We keep getting asked by brewery groups for a driverless, laser-guided forklift to move kegs between the filling lines and the store. They buy fleets by tender and score ten years of running cost, so wearing parts should be trade items that their own fitters can change on site. Plan on 100 a year. I want the build cost under €75,000 each.

The usual load is two stacks side by side, each three pallets high with six 30-litre kegs a pallet, about 1.5 t full. Sometimes it's one stack only. Rate the truck for 2,500 kg at 600 mm from the fork face. The pallets are 1,215 x 830 x 150 mm, entered from the long side, and a pair stands 2,435 mm wide. Their outer fork openings are 360 mm wide, centred 380 mm either side of the pallet's middle, and run from 22 to 105 mm above the floor. The forks have to reach 2.8 m, which puts a pallet on top of five others. It should lift the rated load at 250 mm/s, drive at 1.5 m/s, and correct 80 mm sideways without driving.

The floors are level concrete and often wet. Keep it within 3.2 m from the rear to the fork face, and 7.5 t empty. The sites' reflector strips are 500 mm tall, centred 5.0 m up, and the doorways are 5.6 m high. It has to run an 8-hour shift at 2.6 kW average, then charge itself from the 48 V contacts in the floor. It must meet ISO 3691-4. We ship in high-cube containers with a door of 2,340 x 2,580 mm; tall bits can come off for that.

## Design

**Design decisions**

**1. The rated load governs, not the kegs.** The fork face stands 435 mm ahead of the load axle. The rated load tips with 2,500 kg x 1.035 m = 2.59 t·m. A full keg load at the blade tips gives 1.5 t x 1.47 m = 2.2 t·m, so the truck's balance and its mast are sized for the first.

**2. Weight behind the load, not legs beside it.** Support legs outside a 2,435 mm pair of stacks would not pass the 2,340 mm container door. Legs under the pallets would meet their base boards. So the truck is counterbalanced. The fork backs stand 140 mm ahead of the wheel housings, which lets the blades come down to 70 mm.

**3. The battery is ballast.** The shift takes 2.6 kW x 8 h = 20.8 kWh. A 48 V, 620 Ah lead-acid battery holds 29.8 kWh and weighs 939 kg. Lithium would cost more, and its missing weight would have to be bought again as steel. The cost aim decides this.
- The battery lies across the truck, 1,323 mm behind the load axle. Laid lengthwise it would add 868 mm and break the 3.2 m limit.
- Six steel slabs of 120 kg lie 1,835 mm behind the axle.
- Together they restore 1.24 + 1.32 = 2.56 t·m. With the rest of the truck I estimate about twice the tipping moment.

**4. One rear wheel drives and steers.** Two driven front wheels would grip better under load, but need a second motor, gearbox and inverter. One 406 mm wheel turns under a toothed slewing ring, and two fixed load wheels carry twin tyres. Each load wheel has its own brake, because the rear wheel is light when the truck is loaded.

**5. A two-stage mast, for the container.** A fixed mast reaching this height would be far over 2,580 mm. The inner mast rises 1,550 mm, and chains double that to 3,100 mm at the forks. Lowered, it stands 2,445 mm high over its screws.
- The channels are 175 x 66 mm with 25.4 mm walls. Each takes up to about 17 kN·m with the mast raised and forward, which gives 65 MPa at a section modulus of 263 cm³.
- The rams stand outside the channels, leaving the middle free for chains and hoses. The price is bending in the mast head, between the rams outside and the chains in the middle: 42 kN x 305 mm = 12.8 kN·m at most. A web of 25 x 170 mm under the head would carry that alone at 106 MPa.

**6. Four forks on two bars.** Two forks can't hold two stacks. With four fixed forks, the outer pair would run into the stacks beside a single one. So each fork has its own carrier and cylinder on two hardened 60 mm bars, 460 mm apart. The outer pair opens to 2,000 mm overall. All four also close into the openings of one central stack.
- With 625 kg on each fork, a bar takes 6.13 kN x 720 / 460 = 9.6 kN across and half the weight, together 10.1 kN per fork. With the forks set for two stacks, that bends it to about 118 MPa; with both forks of one side together at mid-span, to about 205 MPa.
- Bars and bushes wear, so both are trade items. The bars are precision shaft, sold cut to 2,100 mm with tapped ends. Turned bronze bushes 110 mm long would have to come from us. Instead, each bore of a carrier holds two steel-backed bushes of 60 x 65 x 30 mm, lined with acetal, one at each end with grease between them. They carry about 3 MPa, and a fitter can draw them in with a bolt and two washers.
- The whole frame slides ±100 mm on a standard ISO 2328 class 3 carriage.

**7. Seeing over the stacks.** The navigation scanner stands on a braced 88.9 mm pole, with its window between 5,008 and 5,060 mm. That meets the reflectors and clears the doorway. The pole unbolts from its socket for shipping.

**Forces: needed against given**

- **Traction:** rolling the laden truck takes about 1.7 kN (2% of 84 kN). The motor gives 660 N·m / 0.203 m = 3.3 kN lasting, and 7.4 kN at peak.
- **Steering:** about 950 N·m at a standstill, by estimate. The gearmotor gives 200 N·m x 110 / 18, less losses, or 1,160 N·m.
- **Tilt:** about 45 kN·m at full lift and 2° forward. Two cylinders give 2 x 45 kN x 0.63 m = 57 kN·m.
- **Lift:** about 84 kN with friction. Two 60 mm rods at 160 bar give 90 kN.
- **Mast rollers:** about 30 kN each at the inner mast when it is raised and forward, against a rating of 34 kN.
- **Sideshift:** about 20 kN of friction. The cylinder gives 38 kN on its rod side.
- **Fork spread:** the forks move unloaded, against friction only. Each cylinder gives 12 kN.

**How it is made at 100 a year**

No casting pattern or press tool pays at this volume, so the shapes come from plate, bar and section.

- **Chassis, collars and lugs:** laser- or flame-cut plate, mostly S355, welded. The wheel cheeks are bored first and lined up on a mandrel, with 0.14 mm of play for weld pull. The steering seat is faced loose and screwed in, so the chassis welds can't distort it.
- **Side strips:** sawn from 150 x 6 mm flat bar. They end short of the axle heads, so a new one takes only a saw, a file for its corners and two drilled holes; strips cut out round the heads would have to come from us.
- **Mast:** sawn channels, with the roller tracks left bare.
- **Thick pieces, such as fork carriers:** flame cut, then machined only where they mate.
- **Pins and hubs:** turned from 42CrMo4 and C45.
- **Doors and side panels:** 2 mm sheet, rolled over the top edge and powder coated.
- **Rear cover and pole dome:** vacuum-formed ABS. The rear cover has 3° of draft.
- **Bought:** drives, slewing ring, cylinders, pump, valves, forks, guide bars and their bushes, rollers, tyres, battery, sensors and controls.

**Leads and hoses**

- Current for the motors passes a 500 A fuse and a contactor, then a fuse for each inverter.
- Steering leads drop beside the steering axis, where they hang free to twist.
- Two hoses and one lead run over a pulley at the mast head, from the outer mast to the carriage like the chains, so their length stays right over the whole lift. An arch of free hose takes up the sideshift.

**Assembly and service**

1. Weld and paint the chassis; screw in the steering seat and ballast.
2. Raise each load wheel with its brake into its housing and push the axle pin through.
3. Fit slewing ring, gearbox, wheel and motors, then pump, tank and tilt cylinders.
4. Screw down the upper frame; fit the cabinets and the front panel, which the mast will stand in front of.
5. Build the mast aside, then pin it to the chassis.
6. Hook on the attachment; fit cylinders, carriers, bars and forks. The bars have 0.25 mm of play in the end plates, and settle to the carriers before their caps are drawn tight.
7. Roll in the battery from the side; fit the other covers, pole and posts.
8. Fill, bleed, calibrate, and test brakes and safety fields.

A load wheel drops out with the mast in place. With the inner mast chained up and two clamps off, a ram comes out sideways.

**Check against the brief**

- **2,500 kg at 600 mm:** lift force not shown, as the 7% in hand rests on an estimate. The moving parts must be weighed and the friction measured before release; if the force falls short, the rams need thicker rods. Stability to be tested on a tilting platform.
- **Two stacks or one:** met. For two, the forks stand 320–400 and 820–900 mm from the middle, in openings of 50–410 and 810–1,170 mm. For one, two forks side by side take 170 mm of each 360 mm opening.
- **Fork height 2.8 m:** met, 3,170 mm.
- **Lift 250 mm/s:** 300 mm/s from 51 L/min; to be tested at rated load.
- **Drive 1.5 m/s:** met, 1.7 m/s at 80 rpm.
- **Sideways 80 mm:** met, 100 mm each way.
- **Length 3.2 m:** met, 2.80 m over the rear stop button, and just under 3.0 m with the mast fully raised and forward.
- **Empty mass 7.5 t:** design figure 6.1 t, while my parts sum comes nearer 6.5 t; to be weighed.
- **Reflectors and doorway:** met, 5,060 mm overall with the forks down.
- **Container:** met, 2,132 mm wide and 2,445 mm high with the pole and its braces off.
- **8-hour shift:** met on nominal capacity, at 70% discharge. Missed once the battery has aged to 80% of that: the shift then takes 87%, and lead-acid shouldn't go past 80%. It needs more capacity, or an earlier change.
- **48 V floor charging:** provided by a sprung collector under the truck; to be tested on site pads.
- **Trade spares:** met for bearings, seals, rollers, chains, the guide bars with their bushes, and the side strips. The load tyres are trade items too, but need a press, so on site the whole hub is changed. That is a miss, as the hub is ours: a wheel sold complete must replace it, or the buyer agree to spare hubs, which we have yet to ask. Trade parts for the drive wheel, brakes and wear plates are still to be named. Missed for the bronze gibs, the joint pins, the steering pinions and the hose pulley, which we make. Before release, each of these must give way to a catalogue part, with the pieces that hold it redrawn to the size sold. We have to work out which gib sold for class 3 carriages suits the top hook, how plain pins are locked and their joints greased, whether a stock gear bears the steering's peak and how it sits on its shaft, and which pulleys fit the three lines and the sheave pins. Where none is sold, we must ask the buyer whether a spare kit from us will do. The model doesn't have these changes yet: it still shows the parts we make.
- **Wet floors:** to be tested.
- **ISO 3691-4:** to be tested.
- **€75,000:** not costed, and nor are ten years of running, battery changes included; both sums are due before release. The lead-acid battery, the single drive and the tool-free plate work keep the build cost down.

**Weak spots still open**

- Laden, the drive wheel carries only about 14 kN by estimate, so a wet floor won't pass its peak pull. I expect starts on 4% slopes at most, and only in the dry. Rolling on the level needs a grip of 0.12; if wet floors give too little to start, the wheel needs another tread or more weight.
- The three brakes give 12.2 kN on 8.6 t, or 0.14 g. That is 1.0 m from full speed at best, before reaction time and with dry grip. The safety fields must allow for it. On a wet floor the light drive wheel can slip and the stop grows longer, so before the truck runs among people, the fields must be set from stops measured there with the rated load.
- Above a fork height of 2.79 m, the four backrest bars cut narrow sectors out of the navigation scan. Whether enough reflectors stay in view must be worked out for each site; if not, the bars must be shortened.

design.py (build123d, millimetres) builds the pieces and their assembly, and ends with product, the parts list, where each made piece names the folder of its shop programs. Part 1 of 6:

FILE: design.py
"""Laser guided counterbalanced forklift with a four-fork attachment for keg pallets.

x runs from the rear seam of the body toward the forks. "Near" is the side at -y, "far" the side at +y.
"""
import math

from build123d import *


SIDES = (-1, 1)
UP, DOWN, AHEAD, BACK = (0, 0, 1), (0, 0, -1), (1, 0, 0), (-1, 0, 0)
PITCH = {3: 0.5, 4: 0.7, 5: 0.8, 6: 1, 8: 1.25, 10: 1.5, 12: 1.75, 16: 2, 20: 2.5, 24: 3}  # ISO 261 coarse
CLEAR = {3: 3.4, 4: 4.5, 5: 5.5, 6: 6.6, 8: 9, 10: 11, 12: 13.5, 16: 17.5, 20: 22}  # ISO 273 medium
RIVET_HOLE, RIVET_L = {6: 9, 8: 11}, {6: 14, 8: 16}  # blind rivet nuts
SUNK_HEAD = {6: 13.44, 10: 22.4}  # ISO 10642
NIPPLE, NIPPLE_THREAD, GREASE_WAY = 6, 8, 5  # grease nipples DIN 71412 A M6

# ---- Body
HALF, REAR, FRONT, TOP = 850, -90, 1925, 1700
BASE_LOW, BASE_TOP = 120, 670
CORNER_R, EDGE_R = 80, 70
SEAMS = (213, 668, 1086, 1468)

# ---- Chassis
SHELL_T, FLOOR_T, DECK_T, WEB_T, SEAT_T = 15, 20, 10, 20, 25
INSIDE = HALF - SHELL_T
FLOOR_TOP, DECK_LOW, BAY_END = BASE_LOW + FLOOR_T, BASE_TOP - DECK_T, FRONT - WEB_T
SPINE_Y, BULKHEADS, SEAT_LOW = 330, (740, 1040), 510
HATCHES, HATCH_HALF = ((50, 680), (1075, 1880)), 790  # openings in the deck
NOSE, NOSE_R, LEG_ROOT, LEG_SLOPE, LEG_IN, HOOD_T = 2445, 220, 480, 12, 500, 6
LEG_KNEE = LEG_ROOT - (NOSE - FRONT) * math.tan(math.radians(LEG_SLOPE))
GUARD_LOW, GUARD_START, GUARD_RAKE, GUARD_INSET = 15, 1935, 75, 5
STRIP_T, STRIP_END, STRIP_TOP, STRIP_SCREWS = 6, 2140, 270, ((470, 188), (2076, 188))  # flat bar 150 x 6
SKID_AT, SKID_LOW, SKID_T = (520, 730), 35, 10
TRAY_X, TRAY_HALF, TRAY_T = (1780, 2554), 104, 12
RIM_REAR, RIM_HALF, RIM_LOW, RIM_H, RIM_T, RIM_R = 2350, TRAY_HALF + 0.3, 80, 40, 6, 15
SCANNER_HOOD, SCANNER_HOOD_T, HOOD_WINDOWS = (110, 178), 4, ((14, 52), (68, 96))  # its reach and height
SLING_AT, SLING_BOSS, SLING_THREAD, EYE_BOLT_L = (680, 560), (60, 45), 24, 37  # the vehicle is lifted by four bosses under a spreader, and towed by the rear two
EARTH_AT = (890, 0)  # antistatic strap
COLLECTOR_AT, COLLECTOR, COLLECTOR_EAR, COLLECTOR_HOLE = (880, 560), (100, 160, 105), (35, 95), 70  # charging contacts under the floor
SLAB, SLAB_T, SLAB_LAYERS, SLAB_AT, SLAB_STUDS = (610, 420), 60, 3, (365, 570), (-200, 200)  # ballast

# ---- Load wheels
AXLE_X, TYRE_D, TYRE_W, TYRE_BORE = 2200, 343, 114, 203.2  # press-on band 13.5 x 4.5 x 8 in
AXLE_Z, HUB_W, HUB_BORE, HUB_RIB_D = TYRE_D / 2, 240, 98, 216
HOOD_Y, TRACK = (INSIDE + LEG_IN + WEB_T) / 2, INSIDE - 12 - HUB_W / 2
AXLE_D, TAPER_D, TAPER_W, SEAL_W, SPACER_D = 60, 110, 29.75, 12, 80  # ISO 355 32212, seal 80 x 110 x 12
SPACER_L = INSIDE - TRACK - HUB_W / 2 + SEAL_W
AXLE_SEAT_D, SLEEVE_SEAT_D = AXLE_D + 0.1, SPACER_D + 0.1  # the cheeks are bored loose and welded in on a mandrel; this play takes up what the welds pull
CHEEK_TOOLING = (2320, STRIP_SCREWS[1][1])  # holds the outer cheek while it is bored
WHEEL_BRAKE, BRAKE_PCD, BRAKE_ANGLES, BRAKE_INLET = (250, 56), 200, (22.5, 67.5, 112.5, 157.5), (550, 380)  # between hub and inner cheek
RELEASE_HOLE = 16  # a key reaches the brake's two release screws through the cheek
HUB_PIN, HUB_PIN_PCD, ROTOR_HOLE = (12, 36), 155, 12.5  # four dowels drive the brake's rotor, which floats on them
AXLE_HEAD, AXLE_THREAD, AXLE_NUT_H, SLEEVE_PROUD = (80, 6), 55, 13, 2  # lock nut KMK 11
AXLE_GRIP = HALF - LEG_IN + SLEEVE_PROUD
AXLE_SLEEVE_L = TRACK - HUB_W / 2 + SEAL_W - LEG_IN + SLEEVE_PROUD - SPACER_L
AXLE_END, AXLE_THREAD_L = AXLE_GRIP + AXLE_NUT_H + 5, AXLE_NUT_H + 9

# ---- Steered drive wheel, all of it
STEER_X, WHEEL_D, WHEEL_W, WELL_D = 400, 406, 178, 550
MODULE, RING_TEETH, PINION_TEETH, BACKLASH = 4, 110, 18, 0.2
PINION_R = MODULE * (RING_TEETH + PINION_TEETH) / 2
FACING_D, FACING = 456, 1  # the seat of the slewing bearing
SEAT_X, SEAT_HALF, SEAT_BOLTS, DOWEL = (110, 730), 355, range(140, 661, 130), (10, 30)  # the seat is screwed down on the spines
RING_LOW, RING_H, RING_STEP, RACE_D, RING_BORE = SEAT_LOW + SEAT_T - FACING, 45, 5, 350, 260
OUTER_PCD, INNER_PCD, MOTOR_PCD, RING_SCREWS, WHEEL_PCD = 390, 305, 220, 12, 120
DOWEL_SLOT, SLOT_START, SLOT_DEPTH = (12, 10.05), 9, 17  # each ring has two dowels: the one beside the steering pinion stands in a reamed hole, the other in a radial slot
TURN_LOW, TURN_T, TURN_R = RING_LOW + RING_STEP + RING_H, 20, 325
TURN_TOP = TURN_LOW + TURN_T
PINION_ANGLES = (180, 180 - 14 * 360 / RING_TEETH)  # gearmotor and feedback unit
PINION_W, PINION_BORE, PINION_RECESS, KEY_W, KEY_TO = 42, 32, (42, 14), 10, 19.3  # two keys DIN 6885 10 x 8
PINION_HUB, GEARMOTOR = (56, 16), ((112, 150), (110, 350), (60, 380))
PINION_L = PINION_W + PINION_HUB[1]
UNIT_PILOT, UNIT_PCD, MOTOR_PILOT = 85, 128, 90
FLAG_R, SWITCH_ANGLES, STOP_ANGLES, BOX_AT = 262, (-95, -82, 82, 95), (-101, 101), (-185, -185)  # the end switches are free at 90 degrees, and on from 92 to the stop
MOTOR_H, BRAKE_H, LAY_Y, HELICAL, BEVEL = 300, 60, 130, 5, 6

# ---- Mast
LIFT, RAISED = 3100, 220  # the forks rise twice as far as the inner mast
STROKE = LIFT / 2
CHANNEL = (175, 66, 25.4)  # rolled mast section; its web is as thick as its flanges
MAST_X, OUTER_Y, INNER_Y = 2167.5, 360, 286
MAST_REAR, MAST_FRONT = MAST_X - CHANNEL[0] / 2, MAST_X + CHANNEL[0] / 2
MAST_LOW, MAST_FOOT_T, OUTER_TOP, HEAD_T, MAST_HALF = 150, 20, 2380, 30, 465
MAST_SEAT = MAST_LOW + MAST_FOOT_T
INNER_L = 2235
INNER_LOW = MAST_SEAT + RAISED
HEAD_LOW = INNER_LOW + INNER_L
HEAD_REAR = 2015
HEAD_WEB_T, HEAD_WEB_H, HEAD_WEB_END = 25, 170, (450, 45)  # it runs out past both rams
PACKER, PACKER_Y = (30, 50, 158), INNER_Y - CHANNEL[1] / 2  # ties the web to an inner channel
HEAD_WEB_FACE = MAST_REAR - PACKER[0]
COLLARS, COLLAR_T, TOP_COLLAR_T, COLLAR_REAR = (1150, 2050), 25, 60, 2005
PIVOT, TILT_PIN, TILT_ANCHOR = (2000, 300), (2030, 930), (1440, 930)
TILT_RANGE, PIVOT_D, TILT_D, MAST_LUG_T, PIVOT_GAP = (-4, 2), 40, 30, 25, 30
BALL_JOINT, JOINT_PRESS = {TILT_D: (47, 22, 18), PIVOT_D: (62, 28, 22)}, 0.03  # ISO 12240 GE 30 ES and GE 40 ES: outside, and width of each ring
PIN_FLANGE_T, PIN_SCREW_R = 8, {d: d / 2 + 10 for d in BALL_JOINT}  # two screws M8 through its flange keep a pin from turning
SPINE_TOOLING = [(TILT_ANCHOR[0] + dx, 760) for dx in (-60, 60)]  # hold the spine while it is bored
PIVOT_Y, PIVOT_GRIP, CLEVIS_W, CLEVIS_GAP = OUTER_Y - CHANNEL[1] / 2, PIVOT_GAP + 2 * WEB_T, 68, 28
RAM_AT, RAM_D, RAM_ROD, RAM_TOP = (2130, 410), 80, 60, 2350
RAM_BORE, RAM_PLAY, RAM_CUP, RAM_BALL = 70, 5, (64, 50), (36, 42)  # a ram leans in its collars, and pushes through a ball: its size and depth
FOOT_WELD = 20  # leg of the fillet along the outside of each channel's web, which carries a ram's thrust from the foot
RAM_SPIGOT_R = RAM_AT[1] - OUTER_Y - FOOT_WELD - 2  # a ram stands on a spigot, clear of that fillet
RAM_PORT = (30, 65)  # holds the burst valve: its size, and its reach from the ram's axis
RAM_CLAMP_T, RAM_CLAMP_SCREWS = 12, [(-85, s * 20) for s in SIDES]  # the collars are open outward, and a clamp closes each
ROLLER_D, ROLLER_W, STUB_D, STUB_SHOULDER = 123.8, 37, 60, 11  # combined roller, graded to 0.4 of play in its track
STUB_PILOT, STUB_PILOT_L = 24, 8
INNER_ROLLERS, CARRIAGE_ROLLERS = (65, 620), (680, 1225)
SHEAVE_Z, SHEAVE_D, SHEAVE_W, CHAIN_Y, HANGER_T = HEAD_LOW - 118, 150, 50, 105, 15  # a hose end passes between the pulley's rim and the head
CHAIN_D = 18.1  # height of the plates of a leaf chain BL646, ISO 4347
SHEAVE_GRIP, PULLEY_STUB = SHEAVE_W + 1 + 2 * HANGER_T, 22  # the ends of the two sheave pins carry the hose pulley
STRAND = (SHEAVE_D + CHAIN_D) / 2
HANGERS = [s * (CHAIN_Y + k * (SHEAVE_GRIP - HANGER_T) / 2) for s in SIDES for k in SIDES]
HOSE_YS, HOSE_D, HOSE_GROOVE, HOSE_X = (-32, 0, 32), 16, 20, COLLAR_REAR + 32
REAR_STRAND, MAST_LEAD_Y = MAST_X - STRAND, 60
MAST_MANIFOLD_X, STANDPIPE = (HOSE_X + REAR_STRAND) / 2, (20, 90)  # its standpipes hold the hoses plumb under the pulley
HOSE_GUARD, HOSE_GUARD_R, HOSE_GUARD_SCREWS = (40, 110, 20), 3, [(0, s * 40) for s in SIDES]
ANCHOR_BOLTS = [(HOSE_X, s * y) for s in SIDES for y in (CHAIN_Y, CHAIN_Y + 42)]
ANCHOR_STUD, ANCHOR_RISE = 90, 38  # the chains are taken up at the carriage, by a pitch at most
ENCODER_AT, FORK_ENCODER_X, ENCODER_EAR, INCLINOMETER_AT = (2040, 230), 2225, 52, (2040, -230)

# ---- Carriage, ISO 2328 class 3
FRAME_REAR, FRAME_Z = 2360, 1326
WEAR_PLATE, RUNNING_PLAY = (300, 38, 10), 0.1
BAR_FACE, BAR, BAR_HALF, OVER_BARS, LIP = FRAME_REAR - WEAR_PLATE[2] - RUNNING_PLAY, (70, 120), 550, 508, (21.5, 16)
CHEEK_T, CHEEK_Y, ANCHOR_BAR, ANCHOR_Z, MANIFOLD = 30, 197, (90, 30), 880, (76, 100, 50)
SHIFT, SHIFT_X, SHIFT_D, SHIFT_BORE, SHIFT_ROD, SHIFT_L = 100, 2315, 75, 63, 30, 530
LUG_REACH = MAST_REAR - TILT_PIN[0]
SHIFT_PINS = [CHEEK_Y + CHEEK_T / 2 + LUG_REACH + y for y in (0, SHIFT_L)]  # on the carriage, and on the attachment

# ---- Attachment and forks
FRAME_HALF, FRAME_H, FRAME_FRONT = 1030, 652, 2570
BEAM, BEAM_Z, RIB_Y, RIB_T = (80, 120, 10), 254, 415, 50
BEAM_X, BEAM_FLAT, BETWEEN_BEAMS = FRAME_REAR + BEAM[0] / 2, BEAM[0] - 4 * BEAM[2], BEAM_Z - BEAM[1] / 2
GIB, GIB_LEGS, GIB_Y, GIB_SCREW, GIB_GROOVE = (25, 28, 300), (6, 14), 300, (17, 100), (8.5, 4, 2, 260)  # the groove's place, width, depth and length
TOP_HOOK, TOP_REBATE, TOP_HOOK_Z = (65, 70, 920), (38, GIB[1]), OVER_BARS / 2 + GIB_LEGS[1] + RUNNING_PLAY
HOOK, HOOK_REBATE, HOOK_Z = (55, 70, 130), (33, 15), OVER_BARS / 2 + 1.5  # the lower hooks only keep the frame from swinging out
HOOK_Y, HOOK_BOLTS, HOOK_BOLT_Z = 380, (-42, 42), 275
BOLT_SLEEVE = (28, 5)  # carries the clamping force of a hook bolt across the beam
WEAR_Y, WEAR_Z, WEAR_SCREWS, WEAR_SINK = 300, 233, (-110, 0, 110), 3
VALVE, VALVE_X, VALVE_EAR = (94, 240, 110), 2409, 132
GUIDE_X, GUIDE_Z, GUIDE_D, GUIDE_SEAT_D, SLEEVE_D = 2515, 230, 60, 60.25, 76
LINER_D, LINER_L, LINER_PRESS, CARRIER_HALF = 65, 30, 0.09, GUIDE_Z + 58
END_TOOLING = [(BEAM_X, s * BEAM_Z) for s in SIDES]  # hold the plate while it is bored, and vent the beams
ROD_X, SPREAD_Z, INNER_ROD_Z, SPREAD_BORE, CENTRE_T = 2490, 55, 140, 40, 25
FLANGE_SCREW, FLANGE_TURN = 42, 23  # the cylinders' oval flanges lean, so that their ears pass each other
SPREAD_D = SPREAD_BORE + 10
BANJO_D, BANJO_R, BANJO_ANGLE, SPREAD_PORTS = 20, 36, 45, (35, 50)  # the ports lie so far from the middle, the second beyond the stroke
FORK_W, FORK_T, FORK_L, FORK_BACK, BLADE_TOP, SHANK_TOP = 80, 50, 1450, 2585, 510, 1800
INNER_FORK, OUTER_FORK = 360, 860
INNER_SHUT, INNER_OPEN, OUTER_SHUT, OUTER_OPEN = 150, 460, 240, 960  # 560 to 2000 over the outer forks
FORK_SCREWS, STRAP_SCREWS, STRAP, REST_TOP = (-175, -90, 90, 175), (1700, 1760), (70, 1670, 1950, 20), 2720
FORK_SINK, REST_WALL, TIP_SENSOR = 33.6, 4, (28, 24, 12)
HEEL_SENSOR, HEEL_EAR, HEEL_SCREWS = (72, 38), 35, (140, 180)  # outward from the shank and up from the blade: its lens sees the pallet's deck wherever the blade lies in the pocket
SENSOR_BEAM, SENSOR_BEAM_HALF, SENSOR_Z, STAY_Y = (80, 120, 4), 980, 1840, 600
SENSOR_X = FRAME_REAR + BEAM[0] - 2 * BEAM[2] + SENSOR_BEAM[0] / 2
GAUGE_Y, GAUGE_L, MAGNET_INSET = 550, 860, 25  # linear sensors

# ---- Load
KEG_D, KEG_H, KEG_PITCH = 400, 380, (412, 405)
PALLET, PALLET_DECK, LOAD_X, TIERS = (830, 1215, 150), 45, 3665, 3

# ---- Upper frame, covers and doors
SKIN_T, GAP = 2, 3
TUBE, HOOP_R, SILL_T = (30, 50, 4), 100, 10
HOOPS, ROW = (180, 668, 1086, 1410, 1898), 13
HOOP_HALF, HOOP_LOW, HOOP_TOP = HALF - SKIN_T, BASE_TOP + SILL_T, TOP - SKIN_T
LEG_Y, ROOF_Z = HOOP_HALF - TUBE[0] / 2, HOOP_TOP - TUBE[0] / 2
BOWS, BOW_SCREWS, SILL_SCREWS = (800, 1555), (-560, 560), (260, 600, 1200, 1780)
PANEL_ZS, HOOP_ZS, ROOF_SCREW_Y, FACE_SCREW_Y = (702, 1550), (800, 1150, 1480), 660, 300
ROOF_HALF, DOOR_LOW = 720, 731
DOORS = ((SEAMS[0] + SEAMS[1]) / 2, (SEAMS[3] + FRONT - SKIN_T) / 2)
DOOR_W = SEAMS[1] - SEAMS[0] - 2 * GAP
HINGE_Y, HINGE_Z, HINGE_L, HINGE_SCREWS = ROOF_HALF + 5, TOP + 2, 320, (-90, 90)
LATCH_Z, LATCH = 765, (40, 115)
KEEPER_W, KEEPER_T, KEEPER_TOP = 80, 6, 745
KEEPER_SCREW_Z, DOOR_STUDS = 702, [(s * 22, 935) for s in SIDES]
DOOR_RIB, DOOR_RIB_X = (25, 5, 790), 165
STRUT_TOP, STRUT_LOW = (50, -127), (108, -420)  # pins of a gas spring, outward and up from the door's hinge
STRUT_LUG_T, STRUT_PIN = 12, (8, 20, 11)  # ISO 7379 shoulder and thread
STRUT_XS = [x - DOOR_RIB_X - (DOOR_RIB[1] + STRUT_PIN[1]) / 2 for x in DOORS]
STRUT_L, STRUT_OPEN = math.dist(STRUT_TOP, STRUT_LOW), math.dist(STRUT_TOP, (-STRUT_LOW[1], STRUT_LOW[0]))  # door shut, and at 90 degrees
VENT_AT, VENT, VENT_HOLE, VENT_SCREW = (88, 1415), 150, 116, 66
GASKET_T, GASKET_SET, PANE_T = 2.5, 2, 3  # the gasket is squeezed by a fifth
WINDOW_AT, WINDOW_FRAME, WINDOW, WINDOW_SCREW = (1260, 1300), (176, 344), (104, 260), (68, 150)
COVER_DRAFT, COVER_FOOT_R = 3, 20
COVER_T, COVER_SHEET = 4.2, 5  # after and before forming
COVER_HOLE = 8  # for M6: over 20 degrees the ABS grows by 1.7 more than the frame
DOME_X, DOME, DOME_H, DOME_BRIM, DOME_T, DOME_SHEET = 290, (520, 900), 80, 30, 3.6, 4
DOME_SCREWS = [(x, s * y) for x, y in ((-245, 150), (245, 150), (0, 435)) for s in SIDES]
CAP_AT, DUCT_Y, DUCT = (585, 440), 735, (100, 14, 740, 1620)
DISPLAY_AT, REAR_STOP_AT, PENDANT_AT = (0, 1390), (-420, 1420), (420, 1300)
KEY_AT = (-740, 1370)

# ---- Pole, braces and posts
POLE_X, POLE_D, POLE_WALL, POLE_LOW, POLE_TOP = 260, 88.9, 3.2, 1480, 4768
DOME_HOLE = POLE_D + 3
SOCKET, SOCKET_L, SOCKET_BOLT_Z, POLE_SEAT_T = (108, 7), 270, 1540, 12
POLE_SLEEVE, POLE_SLEEVE_L = (18, 2.5), SOCKET[0] + 0.4  # pins the pole in its socket
PLUMB_ZS, PLUMB_ANGLES = (1505, 1620), (90, 210, 330)  # two rings of screws set the pole upright, and clamp it
GLAND_Z, GLAND_THREAD = 1830, (20, 1.5)
FLANGE_D, FLANGE_T, LEVEL_Z, LEVEL_PCD, NAV_SCREW = 170, 8, 4814, 146, 32
NAV_BODY, NAV_PLUG, NAV_PLUG_Z = (108, 146), (22, 36), 34
LAMP_Y, LAMP_Z, LAMP_D, LAMP_TIER = 130, 4555, 60, 63
ELBOW_D, ELBOW_T, ELBOW_SCREWS, ELBOW_SPIGOT = 40, 6, [(s * 38, 0) for s in SIDES], (30, 10)
RADIO_Z, RADIO_BOLT_Y, RADIO_GLAND = 4265, POLE_D / 2 + 5, (115, 93)  # the gland's tip, ahead and below
SADDLE, SADDLE_BACK = (40, 124, 24), POLE_D / 2 + 16  # two saddles clamp the radio to the pole, and bear on it right beside their bolts
AERIALS = (((72, 22, 100), (0, -1, 0)), ((126, 0, 100), AHEAD))  # the knuckle of each, and where it points
BRACE, BRACE_TOP, BRACE_FOOT, TAB_T, TAB_REACH = (48.3, 2.6), (105, 3975), (1720, 2010), 8, 45
POST, POST_Y, POST_LOW, POST_TOP, POST_BOLTS, POST_HEAD_T = (60, 60, 4), 600, 495, 1960, (530, 630), 10
POST_X = FRONT + POST[0] / 2
STOP_AT, STOP_SCREW, RESET_Z, GUSSET_Y, STALK_D, STALK_WALL, STALK_TOP = (1845, 1810), 26, 1740, POST_Y + 19, 42.4, 2.6, 2270
GUSSET_HOLE, GUSSET_HOLE_AT = 50, (1890, 1895)
BRACE_RUN = math.hypot(BRACE_FOOT[0] - POLE_X, POST_Y)
BRACE_L = math.hypot(BRACE_RUN - BRACE_TOP[0], BRACE_TOP[1] - BRACE_FOOT[1])

# ---- Battery, hydraulics and electrics, all of it
BATTERY, BATTERY_X = (355, 1223, 784), (SEAMS[1] + SEAMS[2]) / 2  # DIN 43531 C, 48 V 620 Ah
BED_T, BED_H, BED_HALF, BED_GAP, BED_ROLLER_D, BED_ROLLER_Z = 15, 42, 790, 358, 40, 25
BED_ROLLERS = (-760, -520, -260, 0, 260, 520, 760)
BED_GUIDE, BED_GUIDE_ZS, BED_LEAD_IN = (48, 12), (780, 1350), (5, 80)  # they hold the battery fore and aft
BATTERY_LOW = BASE_TOP + BED_ROLLER_Z + BED_ROLLER_D / 2
RETAINER_Y, RETAINER_HALF, RETAINER_SCREW = BATTERY[1] / 2 + 1, 140, (55, 110)
BED_SWITCH, BED_SWITCH_GAP = (30, 12, 20), 1.5  # it looks at the end of a retainer's foot
BED_SWITCH_AT = (BATTERY_X + RETAINER_HALF + BED_SWITCH_GAP + BED_SWITCH[0] / 2, 660)
PUMP_X, PUMP_FEET, MOUNT_H, PUMP_AXIS = 1400, (130, 125), 30, 135
TANK_AT, TANK, TANK_FEET = (1590, -585), (480, 380, 270), (256, 150)
SUCTION_AT, SUCTION_D, SUCTION_BORE, SUCTION_STUB, SUCTION_HOLE = (1540, 190), 42, 32, 30, 60  # at full lift the oil stands 100 over this port
BLOCK_AT, BLOCK, FILTER_AT = (1690, -560), (260, 110, 110), (1430, -690)
SCANNER_W, SCANNER_H, SCANNER_EAR, SCANNER_HOLD = 106, 155, 66, 130
SCANNER_REAR_X, SCANNER_FRONT_X, SCANNER_SIDE = -95, 2500, (1200, 640)
BRACKET_T, BRACKET_LEVELS, BRACKET_FOOT = 6, (50, 135), (-55, 50)
CABINET_T, CABINET_Y, CABINET_LOW, CABINET_H = 3, 560, 750, 810
NODE, NODE_EAR = (130, 50, 30), 73
BOARD, BOARD_Y, STANDOFF_D, STANDOFF_L = (100, 240, 1.6), 770, 4.2, 12
BOARD_HOLES = [(s * 45, y) for s in SIDES for y in (-112, 0, 112)]
MAST_INLET, RAM_INLET, SCANNER_INLET, POST_INLET, POST_OUTLET = 800, (170, 480), 180, 1400, 1900  # ways of hoses and leads
MAST_SLOT = (170, 80, 30)
LAMP_OUTLET, RADIO_OUTLET, LEAD_HOLE, PLUG_HOLE = LAMP_Z - ELBOW_D / 2, RADIO_Z - 150, 24, 40
# name: cabinet, width, height, depth, place across and up, sockets
DEVICES = {
    "Navigation computer": ("control", 280, 160, 70, -30, 690, 8),
    "Safety controller": ("control", 380, 100, 120, -10, 480, 28),
    "IO module": ("control", 330, 100, 90, -10, 300, 14),
    "DC converter": ("control", 220, 120, 70, -95, 120, 4),
    "Control fuses": ("control", 120, 50, 50, 120, 180, 6),
    "Brake relay": ("control", 80, 100, 90, 160, 690, 5),
    "Horn": ("control", 90, 90, 50, 120, 70, 1),
    "Traction inverter": ("power", 230, 280, 110, 60, 590, 8),
    "Steering inverter": ("power", 170, 170, 70, 100, 250, 5),
    "Battery socket": ("power", 140, 110, 45, -135, 700, 4),
    "Main fuse": ("power", 110, 110, 50, -135, 520, 3),
    "Main contactor": ("power", 140, 110, 90, -135, 340, 3),
    "Precharge relay": ("power", 64, 110, 60, -25, 340, 3),
    "Minus bar": ("power", 200, 50, 40, -110, 190, 6),
    "Branch fuses": ("power", 250, 60, 50, -85, 70, 9),
    "Charge contactor": ("power", 120, 70, 70, 130, 70, 3),
    "Pump inverter": ("pump", 230, 280, 110, 0, 450, 7),
}
CABINETS = {"control": (-1, 0), "power": (1, 0), "pump": (1, 3)}  # side, and the hoop behind it


# ---- Sketch and feature helpers

def polar(r, angle):
    return r * math.cos(math.radians(angle)), r * math.sin(math.radians(angle))


def circle_of(pcd, count, start=0):
    return [polar(pcd / 2, start + k * 360 / count) for k in range(count)]


def corners(x, y):
    return [(i * x, j * y) for i in SIDES for j in SIDES]


def mirrored(half):
    """A closed outline from its half at +y."""
    return [*half, *[(x, -y, *r) for x, y, *r in reversed(half)]]


def outline(points, mode=Mode.ADD):
    """A polygon in the open sketch; a third number rounds that corner."""
    face = Face(Wire.make_polygon([p[:2] for p in points]))
    for x, y, *radius in points:
        if radius:
            face = face.fillet_2d(radius[0], [face.vertices().sort_by_distance((x, y, 0))[0]])
    add(face, mode=mode)


def span(x0, x1, y0, y1, r=0, mode=Mode.ADD):
    """A rectangle between two pairs of edges in the open sketch."""
    with Locations(((x0 + x1) / 2, (y0 + y1) / 2)):
        if r:
            RectangleRounded(abs(x1 - x0), abs(y1 - y0), r, mode=mode)
        else:
            Rectangle(abs(x1 - x0), abs(y1 - y0), mode=mode)


def holes(points, d):
    with Locations(*points):
        Circle(d / 2, mode=Mode.SUBTRACT)


def box_section(w, h, wall):
    """A cold-formed hollow section, EN 10219."""
    RectangleRounded(w, h, 2 * wall)
    RectangleRounded(w - 2 * wall, h - 2 * wall, wall, mode=Mode.SUBTRACT)


def block(x0, x1, y0, y1, z0, z1, mode=Mode.ADD):
    with Locations(((x0 + x1) / 2, (y0 + y1) / 2, (z0 + z1) / 2)):
        Box(abs(x1 - x0), abs(y1 - y0), abs(z1 - z0), mode=mode)


def boss(d, at, way, length, mode=Mode.ADD):
    with Locations(aim(at, way)):
        Cylinder(d / 2, length, align=(Align.CENTER, Align.CENTER, Align.MIN), mode=mode)


def bore(d, at, way, length):
    boss(d, at, way, length, Mode.SUBTRACT)


def tap(d, at, way, depth):
    """A blind thread, with its core hole three pitches deeper."""
    bore(d, at, way, depth)
    bore(d - PITCH[d], at, way, depth + 3 * PITCH[d])


def grease_way(at, way, depth):
    bore(NIPPLE, at, way, NIPPLE_THREAD)
    bore(GREASE_WAY, at, way, depth)


def sunk_hole(d, at, way, depth):
    """For a countersunk screw whose head lies at the point at."""
    with Locations(aim(at, -Vector(way))):
        CounterSinkHole(CLEAR[d] / 2, SUNK_HEAD[d] / 2, depth, 90)


def spin(profile, mode=Mode.ADD):
    """Revolves (radius, z) corners about Z into the open part."""
    with BuildSketch(Plane.XZ) as section:
        outline(profile)
    revolve(section.sketch, Axis.Z, mode=mode)


def ring_profile(inner, outer, z0, z1, c=0.5):
    a, b = inner / 2, outer / 2
    return [(a + c, z0), (b - c, z0), (b, z0 + c), (b, z1 - c), (b - c, z1), (a + c, z1), (a, z1 - c), (a, z0 + c)]


def gear_outline(teeth, first=0):
    """Involute teeth in the open sketch, one of them at the angle first."""
    pitch_r = MODULE * teeth / 2
    base, tip, root = pitch_r * math.cos(math.radians(20)), pitch_r + MODULE, pitch_r - 1.25 * MODULE

    def involute(r):
        pressure = math.acos(min(base / r, 1))
        return math.tan(pressure) - pressure

    def half_angle(r):
        return math.degrees((math.pi * MODULE / 2 - BACKLASH) / (2 * pitch_r) + involute(pitch_r) - involute(r))

    # the root fillet that the hob leaves: height and width in modules
    fillet = [(root + h * MODULE, half_angle(root) + math.degrees(w * MODULE / root)) for h, w in ((0, 0.39), (0.12, 0.16), (0.35, 0.04))]
    start, foot = max(base, root), fillet[0][1] if base > root else half_angle(root)
    radii = [start + (tip - start) * (k / 4) ** 1.5 for k in range(5)]
    edges = []
    for k in range(teeth):
        mid, step = first + k * 360 / teeth, 360 / teeth
        rising, falling = ([polar(r, mid + s * half_angle(r)) for r in radii] for s in SIDES)
        edges += [Edge.make_spline([Vector(p) for p in flank]) for flank in (rising, falling)]
        edges.append(Edge.make_three_point_arc(rising[-1], polar(tip, mid), falling[-1]))
        edges.append(Edge.make_three_point_arc(polar(root, mid + foot), polar(root, mid + step / 2), polar(root, mid + step - foot)))
        if base > root:
            edges += [Edge.make_spline([*[Vector(polar(r, mid + s * angle)) for r, angle in fillet], Vector(flank[0])]) for s, flank in zip(SIDES, (rising, falling))]
    add(Face(Wire(edges)))


# ---- Placing

def aim(at, way, x=None):
    """A place whose z points along way."""
    return Location(Plane(at, x_dir=x, z_dir=way))


def lengthwise(y, t):
    """The place of a plate that is drawn in x and z, centred on y."""
    return Location(Plane.XZ.offset(-y - t / 2))


def crosswise(x):
    """The place of a plate that is drawn in y and z, from x forward."""
    return Location(Plane.YZ.offset(x))


def flank(s, x):
    """A place in the skin on side s, with y pointing inward."""
    return Pos(x, s * HALF, 0) * Rot(0, 0, 90 + 90 * s)


def within(frames, places):
    return [frame * place for frame in frames for place in places]


def brace_plane(s, offset):
    """The upright plane from the pole to a post: x runs outward from the pole, y up."""
    heading = s * math.degrees(math.atan2(POST_Y, BRACE_FOOT[0] - POLE_X))
    return Pos(POLE_X, 0, 0) * Rot(0, 0, heading) * lengthwise(s * offset, 0)


def cabinet_place(which):
    """The face of a cabinet's mounting plate, z pointing to its door."""
    s, hoop = CABINETS[which]
    return aim(((HOOPS[hoop] + HOOPS[hoop + 1]) / 2, s * CABINET_Y, CABINET_LOW), (0, s, 0), (-s, 0, 0))


def device_place(name):
    which, _, _, _, x, y, _ = DEVICES[name]
    return cabinet_place(which) * Pos(x, y, 0)


def device_screws(name):
    _, w, h, *_ = DEVICES[name]
    return corners(w / 2 - 20, h / 2 + 10) if h > 200 else [(0, s * (h / 2 + 10)) for s in SIDES]


def device_sockets(name):
    _, w, h, *_, count = DEVICES[name]
    rows = math.ceil(count / 14)
    return [((k // rows + 0.5) * w * rows / count - w / 2, 22 - h / 2 + 40 * (k % rows)) for k in range(count)]


def scanner_places():
    """The bracket of each safety scanner, x pointing where it looks, and the level of its screws."""
    back = SCANNER_W / 2
    return [(Pos(SCANNER_FRONT_X - back, 0, BASE_LOW), BRACKET_LEVELS[1]),
            (Pos(SCANNER_REAR_X + back, 0, FLOOR_TOP) * Rot(0, 0, 180), BRACKET_LEVELS[1]),
            *[(Pos(SCANNER_SIDE[0], s * (SCANNER_SIDE[1] - back), FLOOR_TOP) * Rot(0, 0, 90 * s), BRACKET_LEVELS[0]) for s in SIDES]]


def bracket_feet(brackets):
    spots = [(place * Pos(BRACKET_FOOT[0], s * BRACKET_FOOT[1])).position for place, _ in brackets for s in SIDES]
    return [(p.X, p.Y) for p in spots]


SLAB_HOLES = [(SLAB_AT[0] + dx, s * SLAB_AT[1]) for s in SIDES for dx in SLAB_STUDS]
PUMP_HOLES = [(PUMP_X + x, y) for x, y in corners(*PUMP_FEET)]
TANK_HOLES = [(TANK_AT[0] + x, TANK_AT[1] + y) for x, y in corners(*TANK_FEET)]
SILL_Y = HOOP_HALF - TUBE[1] / 2
SILL_HOLES = [(x, s * SILL_Y) for s in SIDES for x in SILL_SCREWS]
REAR_PANEL_HOLES = [*[(HOOPS[0] - ROW, z) for z in PANEL_ZS], (HOOPS[1] - ROW, PANEL_ZS[0])]
BATTERY_PANEL_HOLES = [(x, z) for x in (HOOPS[1] + ROW, HOOPS[2] - ROW) for z in PANEL_ZS]
FRONT_SIDE_HOLES = [*[(x, z) for x in (HOOPS[2] + ROW, HOOPS[3] + ROW) for z in PANEL_ZS], (HOOPS[4] - ROW, PANEL_ZS[0])]
ROOF_ROWS = ((HOOPS[0] - ROW, HOOPS[1] - ROW), (HOOPS[1] + ROW, HOOPS[2] - ROW), (HOOPS[2] + ROW, HOOPS[4] - ROW))
FACE_HOLES = [(s * y, z) for s in SIDES for y, z in ((LEG_Y, HOOP_ZS[0]), (LEG_Y, HOOP_ZS[2]), (FACE_SCREW_Y, ROOF_Z))]
WINDOW_HOLES = [(WINDOW_AT[0] + x, WINDOW_AT[1] + z) for x, z in corners(*WINDOW_SCREW)]
VENT_HOLES = [(VENT_AT[0] - VENT_SCREW, VENT_AT[1] + s * VENT_SCREW) for s in SIDES] + [(VENT_AT[0] + 50, VENT_AT[1] + s * VENT_SCREW) for s in SIDES]
CAP_HOLES = [(CAP_AT[0] + dx, s * CAP_AT[1]) for s in SIDES for dx in (-28, 28)]
LATCH_HOLES = [(s * 10, LATCH_Z + 83) for s in SIDES]
DISPLAY_HOLES = [(DISPLAY_AT[0] + y, DISPLAY_AT[1] + z) for y, z in corners(110, 75)]
RETAINER_HOLES = [(BATTERY_X + dx, s * (RETAINER_Y + RETAINER_SCREW[0])) for s in SIDES for dx in (-RETAINER_SCREW[1], RETAINER_SCREW[1])]
BED_SWITCH_HOLES = [(BED_SWITCH_AT[0], s * BED_SWITCH_AT[1] + k * 12.5) for s in SIDES for k in SIDES]
COLLECTOR_HOLES = [(COLLECTOR_AT[0] + x, COLLECTOR_AT[1] + y) for x, y in corners(*COLLECTOR_EAR)]
SEAT_HOLES = [(x - STEER_X, s * SPINE_Y) for s in SIDES for x in SEAT_BOLTS]
WHEEL_BRAKE_HOLES = [polar(BRAKE_PCD / 2, a) for a in BRAKE_ANGLES]
MANIFOLD_HOLES = [(0, s * 62) for s in SIDES]
RAM_CLAMP_HOLES = [(RAM_AT[0] + x, s * (RAM_AT[1] + y)) for s in SIDES for x, y in RAM_CLAMP_SCREWS]


# ---- Chassis

def leg_corners():
    return [(NOSE, BASE_LOW), (NOSE, LEG_KNEE, NOSE_R), (FRONT, LEG_ROOT)]


def make_side_plate():
    with BuildPart() as part:
        with BuildSketch():
            span(SEAMS[0], FRONT, BASE_LOW, BASE_TOP)
            holes(STRIP_SCREWS[:1], 10)
        extrude(amount=SHELL_T)
    return part.part


def make_outer_cheek():
    with BuildPart() as part:
        with BuildSketch():
            outline([(FRONT, BASE_LOW), *leg_corners()])
            holes([(AXLE_X, AXLE_Z)], AXLE_SEAT_D)
            holes(STRIP_SCREWS[1:], 10)
            holes([CHEEK_TOOLING], CLEAR[6])
        extrude(amount=SHELL_T)
    return part.part


def make_inner_cheek():
    with BuildPart() as part:
        with BuildSketch():
            outline([(FRONT, BASE_LOW), *leg_corners()])
            holes([(AXLE_X + x, AXLE_Z + z) for x, z in WHEEL_BRAKE_HOLES], CLEAR[10])
            holes([(AXLE_X + x, AXLE_Z + z) for x, z in circle_of(BRAKE_PCD, 2)], RELEASE_HOLE)
            holes([(AXLE_X, AXLE_Z)], SLEEVE_SEAT_D)
        extrude(amount=WEB_T)
    return part.part


def make_wheel_hood():
    slope = math.radians(LEG_SLOPE)
    drop = HOOD_T / math.cos(slope)
    root = (FRONT + HOOD_T * math.sin(slope), LEG_ROOT - HOOD_T * math.sin(slope) * math.tan(slope))
    with BuildPart() as part:
        with BuildSketch():
            outline([(NOSE, BASE_LOW), (NOSE, LEG_KNEE, NOSE_R), root, (FRONT, LEG_ROOT - drop),
                     (NOSE - HOOD_T, LEG_KNEE - drop + HOOD_T * math.tan(slope), NOSE_R - HOOD_T), (NOSE - HOOD_T, BASE_LOW)])
        extrude(amount=INSIDE - LEG_IN - WEB_T)
    return part.part


def make_toe_guard():
    with BuildPart() as part:
        with BuildSketch():
            outline([(GUARD_START, BASE_LOW), (GUARD_START + GUARD_RAKE, GUARD_LOW, 20), (NOSE - GUARD_INSET, GUARD_LOW), (NOSE - GUARD_INSET, BASE_LOW)])
        extrude(amount=HOOD_T)
    return part.part


def make_toe_plate():
    half = (HALF - LEG_IN) / 2 - GUARD_INSET - HOOD_T
    with BuildPart() as part:
        with BuildSketch():
            span(-half, half, GUARD_LOW, BASE_LOW)
        extrude(amount=HOOD_T)
    return part.part


def make_rear_plate():
    inner_r = CORNER_R - SHELL_T
    with BuildPart() as part:
        with BuildSketch():
            outline([(SEAMS[0], HALF), (REAR, HALF, CORNER_R), (REAR, -HALF, CORNER_R), (SEAMS[0], -HALF),
                     (SEAMS[0], -INSIDE), (REAR + SHELL_T, -INSIDE, inner_r), (REAR + SHELL_T, INSIDE, inner_r), (SEAMS[0], INSIDE)])
        extrude(amount=BASE_TOP - BASE_LOW)
        block(REAR, REAR + SHELL_T, -90, 90, 0, 210, Mode.SUBTRACT)  # pocket of the rear scanner
        for s in SIDES:
            bore(SLING_BOSS[0] + 0.4, (REAR, s * SLING_AT[0], SLING_AT[1] - BASE_LOW), AHEAD, SHELL_T)
    return part.part


def make_lifting_boss():
    """Its face lies flush with the plate, and it is welded all round on both sides."""
    d, length = SLING_BOSS
    with BuildPart() as part:
        boss(d, (0, 0, 0), DOWN, length)
        bore(SLING_THREAD, (0, 0, 0), DOWN, length)
    return part.part


def bay_outline():
    outline(mirrored([(BAY_END, INSIDE), (REAR + SHELL_T, INSIDE, CORNER_R - SHELL_T + 1)]))


def make_floor_plate():
    with BuildPart() as part:
        with BuildSketch():
            bay_outline()
            span(SCANNER_REAR_X - 60, 0, -85, 85, 20)  # guards the rear scanner
            holes([(STEER_X, 0)], WELL_D)
            with Locations(*[(SCANNER_SIDE[0], s * (SCANNER_SIDE[1] + 3)) for s in SIDES]):
                RectangleRounded(SCANNER_W + 20, SCANNER_W + 14, 10, mode=Mode.SUBTRACT)
            holes(SLAB_HOLES, 20)
            holes(PUMP_HOLES + TANK_HOLES, 10)
            holes(bracket_feet(scanner_places()[1:]) + [EARTH_AT] + COLLECTOR_HOLES, 8)
            holes([COLLECTOR_AT], COLLECTOR_HOLE)
        extrude(amount=FLOOR_T)
    return part.part


def make_deck():
    with BuildPart() as part:
        with BuildSketch():
            bay_outline()
            for x0, x1 in HATCHES:
                span(x0, x1, -HATCH_HALF, HATCH_HALF, 20, Mode.SUBTRACT)
            holes(SILL_HOLES + RETAINER_HOLES, 10)
            holes(BED_SWITCH_HOLES, 5)
        extrude(amount=DECK_T)
    return part.part


def make_front_plate():
    with BuildPart() as part:
        with BuildSketch():
            span(-INSIDE, INSIDE, BASE_LOW, BASE_TOP)
            holes([(s * RAM_INLET[0], RAM_INLET[1]) for s in SIDES], 60)  # hoses of the rams
            holes([(0, SCANNER_INLET), *[(s * BRAKE_INLET[0], BRAKE_INLET[1]) for s in SIDES]], PLUG_HOLE)  # leads of the front scanner and the brakes
            holes([(s * POST_Y, z) for s in SIDES for z in POST_BOLTS], 12)
            holes([(s * SLING_AT[0], SLING_AT[1]) for s in SIDES], SLING_BOSS[0] + 0.4)
        extrude(amount=WEB_T)
    return part.part


def joint_seat(d):
    return round(BALL_JOINT[d][0] - JOINT_PRESS, 2)


def make_spine():
    x, z = TILT_ANCHOR
    with BuildPart() as part:
        with BuildSketch():
            outline([(REAR + SHELL_T, FLOOR_TOP), (BAY_END, FLOOR_TOP), (BAY_END, DECK_LOW), (x + 300, DECK_LOW, 40), (x + 42, z - 75, 40),
                     (x + 42, z + 42, 38), (x - 42, z + 42, 38), (x - 180, DECK_LOW, 40), (BULKHEADS[0], DECK_LOW), (BULKHEADS[0], SEAT_LOW), (REAR + SHELL_T, SEAT_LOW)])
            holes([TILT_ANCHOR], joint_seat(TILT_D))
            holes(SPINE_TOOLING, CLEAR[6])
            holes([SUCTION_AT], SUCTION_HOLE)
            span(1600, 1840, 200, 560, 60, Mode.SUBTRACT)  # hoses
            span(800, 1000, 300, 560, 60, Mode.SUBTRACT)  # cables
            span(1120, 1300, 440, 580, 60, Mode.SUBTRACT)
        extrude(amount=WEB_T)
        for bolt in SEAT_BOLTS:
            tap(10, (bolt, SEAT_LOW, WEB_T / 2), (0, -1, 0), 24)
    return part.part


def make_bulkhead():
    half = SPINE_Y - WEB_T / 2
    with BuildPart() as part:
        with BuildSketch():
            span(-half, half, FLOOR_TOP, DECK_LOW)
            span(-200, 200, 240, 440, 60, Mode.SUBTRACT)
        extrude(amount=WEB_T)
    return part.part


def make_drive_seat(blank=False):
    with BuildPart() as part:
        with BuildSketch():
            span(*[x - STEER_X for x in SEAT_X], -SEAT_HALF, SEAT_HALF, 15)
            holes([(0, 0)], RING_BORE + 20)
            holes(circle_of(OUTER_PCD, RING_SCREWS, 15), CLEAR[12])
            holes([(-OUTER_PCD / 2, 0)], DOWEL[0])
            holes([(OUTER_PCD / 2, 0)], SLOT_START)
            holes([(FLAG_R, 0)], 16)
            holes(SEAT_HOLES, CLEAR[10])
        extrude(amount=SEAT_T)
        if not blank:
            bore(FACING_D, (0, 0, SEAT_T), DOWN, FACING)
            with BuildSketch(Plane(origin=(OUTER_PCD / 2, 0, SEAT_T))):
                SlotOverall(*DOWEL_SLOT)
            extrude(amount=-SLOT_DEPTH, mode=Mode.SUBTRACT)
    return part.part


def make_pivot_lug():
    with BuildPart() as part:
        with BuildSketch():
            outline([(FRONT - PIVOT[0], -130), (50, -45, 40), (50, 45, 40), (FRONT - PIVOT[0], 130)])
            holes([(0, 0)], PIVOT_D)
            holes([(0, s * PIN_SCREW_R[PIVOT_D]) for s in SIDES], 8)
        extrude(amount=WEB_T)
    return part.part


def make_scanner_tray():
    with BuildPart() as part:
        with BuildSketch():
            span(*TRAY_X, -TRAY_HALF, TRAY_HALF, 20)
            holes(bracket_feet(scanner_places()[:1]), 8)
        extrude(amount=TRAY_T)
    return part.part


def make_tray_rim():
    nose, half, t = TRAY_X[1], RIM_HALF, RIM_T
    with BuildPart() as part:
        with BuildSketch():
            outline(mirrored([(nose + t, half + t, RIM_R + t), (RIM_REAR, half + t), (RIM_REAR, half), (nose, half, RIM_R)]))
        extrude(amount=RIM_H)
    return part.part


def make_scanner_hood():
    """Screwed to the back of the front scanner's bracket. The scanner's lead comes down through the rear window."""
    (reach, top), t, back = SCANNER_HOOD, SCANNER_HOOD_T, -BRACKET_T
    low = BRACKET_LEVELS[0] - 15
    with BuildPart() as part:
        with BuildSketch(Plane.XZ):
            outline([(back, low), (back, top - t, t), (reach, top - t), (reach, top), (back - t, top, 2 * t), (back - t, low)])
        extrude(amount=80, both=True)
        fillet(part.edges().filter_by(Axis.Z).group_by(Axis.X)[-1], 25)
        with BuildSketch(Plane.XY.offset(top)):
            for x0, x1 in HOOD_WINDOWS:
                span(x0, x1, -45, 45, 10)
        extrude(amount=-t, mode=Mode.SUBTRACT)
        for s in SIDES:
            for z, d in zip(BRACKET_LEVELS, (CLEAR[6], CLEAR[8])):  # the upper holes clear the tips of the scanner's screws
                bore(d, (back, s * SCANNER_EAR, z), BACK, t)
    return part.part


def make_skid_post():
    with BuildPart() as part:
        Cylinder(25, BASE_LOW - SKID_LOW - SKID_T, align=(Align.CENTER, Align.CENTER, Align.MIN))
    return part.part


def make_skid():
    with BuildPart() as part:
        with BuildSketch():
            RectangleRounded(130, 110, 15)
        extrude(amount=SKID_T)
    return part.part

def make_side_strip():
    with BuildPart() as part:
        with BuildSketch():
            span(SEAMS[0], STRIP_END, BASE_LOW, STRIP_TOP, 5)
            holes(STRIP_SCREWS, CLEAR[10])
        extrude(amount=STRIP_T)
    return part.part


def make_ballast_slab():
    with BuildPart() as part:
        with BuildSketch():
            RectangleRounded(*SLAB, 30)
            holes([(x, 0) for x in SLAB_STUDS], 24)
            holes([(0, 0)], 20)  # takes a lifting eye
        extrude(amount=SLAB_T)
    return part.part


def make_battery_rail():
    with BuildPart() as part:
        with BuildSketch():
            span(-BED_HALF, BED_HALF, 0, BED_H)
            holes([(y, BED_ROLLER_Z) for y in BED_ROLLERS], CLEAR[10])
            holes([(s * BED_SWITCH_AT[1], 12) for s in SIDES], CLEAR[10])  # leads of the retainer switches
        extrude(amount=BED_T)
    return part.part


def make_battery_guide():
    """It lies flat between the legs of a hoop, with its edge on x = 0."""
    (w, t), (drop, run), half = BED_GUIDE, BED_LEAD_IN, HOOP_HALF - TUBE[0]
    with BuildPart() as part:
        with BuildSketch():
            outline(mirrored([(0, half - run), (drop, half), (w, half)]))
        extrude(amount=t)
    return part.part


def bent_angle(half):
    """An angle of plate: its upright faces +x, and its foot lies behind it on z = 0."""
    t = BRACKET_T
    with BuildSketch(Plane.XZ) as section:
        outline([(0, 160), (0, 0, 8 + t), (-80, 0), (-80, t), (-t, t, 8), (-t, 160)])
    extrude(section.sketch, amount=half, both=True)


def make_battery_retainer():
    with BuildPart() as part:
        bent_angle(RETAINER_HALF)
        with BuildSketch():
            with Locations(*[(-RETAINER_SCREW[0], s * RETAINER_SCREW[1]) for s in SIDES]):
                Circle(CLEAR[10] / 2)
        extrude(amount=BRACKET_T, mode=Mode.SUBTRACT)
    return part.part


def make_scanner_bracket():
    t = BRACKET_T
    with BuildPart() as part:
        bent_angle(80)
        for s in SIDES:
            bore(CLEAR[8], (BRACKET_FOOT[0], s * BRACKET_FOOT[1], 0), UP, t)
            for z in BRACKET_LEVELS:
                bore(6, (0, s * SCANNER_EAR, z), BACK, t)
    return part.part


# ---- Load wheels

def make_wheel_hub(blank=False):
    """A tyre is pressed on from each end, up to the rib in the middle."""
    end, seat, rib, r = HUB_W / 2, HUB_W / 2 - SEAL_W - TAPER_W, HUB_W / 2 - TYRE_W, (TYRE_BORE + 0.25) / 2
    cup = (TAPER_D - 0.04) / 2
    with BuildPart() as part:
        spin(mirrored([(HUB_BORE / 2, seat), (cup, seat), (cup, end - 1), (cup + 1, end), (r - 1, end), (r, end - 3), (r, rib), (HUB_RIB_D / 2, rib)]))
        for x, y in () if blank else circle_of(HUB_PIN_PCD, 4):
            bore(HUB_PIN[0], (x, y, -end), UP, HUB_PIN[1] / 2 + 4)
    return part.part


def make_axle_spacer():
    """One lies against the outer cheek. The other slides in the inner cheek, so that the lock nut sets the play of the bearings."""
    with BuildPart() as part:
        spin(ring_profile(AXLE_D + 0.05, SPACER_D - 0.04, 0, SPACER_L, 1))
    return part.part


def make_axle_sleeve():
    """It ends inside the brake, and drops out with the wheel once the pin and the inner spacer are drawn."""
    with BuildPart() as part:
        spin(ring_profile(AXLE_D + 0.05, SPACER_D - 0.04, 0, AXLE_SLEEVE_L, 1))
    return part.part


def make_axle_pin():
    head_r, head_h = AXLE_HEAD[0] / 2, AXLE_HEAD[1]
    r, thread_r, shank = AXLE_D / 2 - 0.02, AXLE_THREAD / 2, AXLE_END - AXLE_THREAD_L - 4
    with BuildPart() as part:
        spin([(0, -head_h), (head_r - 1, -head_h), (head_r, 1 - head_h), (head_r, 0), (r, 0), (r, shank - 3), (r - 1, shank),
              (thread_r, shank), (thread_r, AXLE_END - 1.5), (thread_r - 1.5, AXLE_END), (0, AXLE_END)])
        for s in SIDES:
            bore(5, (0, s * (head_r - 5), 0), DOWN, head_h)  # a pin spanner holds it while the nut is set
    return part.part


# ---- Steering

def make_turning_plate(blank=False):
    with BuildPart() as part:
        with BuildSketch():
            Circle(TURN_R)
            span(90, TURN_R, -TURN_R, TURN_R, mode=Mode.SUBTRACT)
            Circle(180)
            holes([(0, 0)], MOTOR_PILOT)
            holes(circle_of(MOTOR_PCD, 6), 10)
            holes(circle_of(MOTOR_PCD, 6, 30), CLEAR[10])
            holes(circle_of(INNER_PCD, RING_SCREWS, 15), CLEAR[12])
            for angle in PINION_ANGLES:
                x, y = polar(PINION_R, angle)
                holes([(x, y)], UNIT_PILOT)
                holes([(x + u, y + v) for u, v in circle_of(UNIT_PCD, 4, angle + 45)], 8)
            holes([polar(FLAG_R, a) for a in SWITCH_ANGLES], 12)
            holes([polar(FLAG_R, a) for a in STOP_ANGLES], 16)
            holes([(BOX_AT[0] + s * 45, BOX_AT[1]) for s in SIDES], 5)
        extrude(amount=TURN_T)
        if not blank:
            bore(DOWEL[0], (-INNER_PCD / 2, 0, 0), UP, TURN_T)  # the inner ring's dowels set the gears' centre distance
            with BuildSketch(Plane(origin=(INNER_PCD / 2, 0, 0))):
                SlotOverall(*DOWEL_SLOT)
            extrude(amount=TURN_T, mode=Mode.SUBTRACT)
            for x, y in circle_of(MOTOR_PCD, 6, 30):  # the gearbox hangs on screws of its own
                sunk_hole(10, (x, y, TURN_T), DOWN, TURN_T)
    return part.part


def pinion_profile():
    r, hub, hole, (recess_d, recess_h) = MODULE * (PINION_TEETH / 2 + 1), PINION_HUB[0] / 2, PINION_BORE / 2, PINION_RECESS
    return [(recess_d / 2 + 0.5, 0), (r - 1, 0), (r, 1), (r, PINION_W - 1), (r - 1, PINION_W), (hub, PINION_W), (hub, PINION_L - 1), (hub - 1, PINION_L),
            (hole + 0.5, PINION_L), (hole, PINION_L - 0.5), (hole, recess_h), (recess_d / 2, recess_h), (recess_d / 2, 0.5)]


def make_steering_pinion(blank=False):
    with BuildPart() as part:
        spin(pinion_profile())
        if not blank:
            with BuildSketch():
                gear_outline(PINION_TEETH)
                span(-KEY_TO, KEY_TO, -KEY_W / 2, KEY_W / 2, mode=Mode.SUBTRACT)
            extrude(amount=PINION_L, mode=Mode.INTERSECT)
    return part.part


def make_steering_flag():
    top = RING_STEP + RING_H - FACING - 3
    with BuildPart() as part:
        spin([(0, top), (14, top), (15, top - 1), (15, 0), (7.95, 0), (7.95, -19), (7, -20), (0, -20)])
    return part.part


# ---- Mast

def channel_section():
    w, h, wall = CHANNEL
    span(-w / 2, w / 2, 0, h)
    span(wall - w / 2, w / 2 - wall, wall, h, mode=Mode.SUBTRACT)


def make_outer_channel():
    with BuildPart() as part:
        with BuildSketch():
            channel_section()
        extrude(amount=OUTER_TOP - MAST_SEAT)
    return part.part


def make_inner_channel():
    with BuildPart() as part:
        with BuildSketch():
            channel_section()
        extrude(amount=INNER_L)
        for z in INNER_ROLLERS:  # blind, since the carriage's side rollers run on the web's other face
            bore(STUB_PILOT, (0, 0, z), (0, 1, 0), 2 * STUB_PILOT_L)
    return part.part


def make_mast_foot():
    with BuildPart() as part:
        with BuildSketch():
            span(MAST_REAR - 15, MAST_FRONT + 12, -MAST_HALF, MAST_HALF, 15)
            holes([(RAM_AT[0], s * RAM_AT[1]) for s in SIDES], CLEAR[16])
            holes([(FORK_ENCODER_X, s * ENCODER_EAR) for s in SIDES], 6)
        extrude(amount=MAST_FOOT_T)
    return part.part
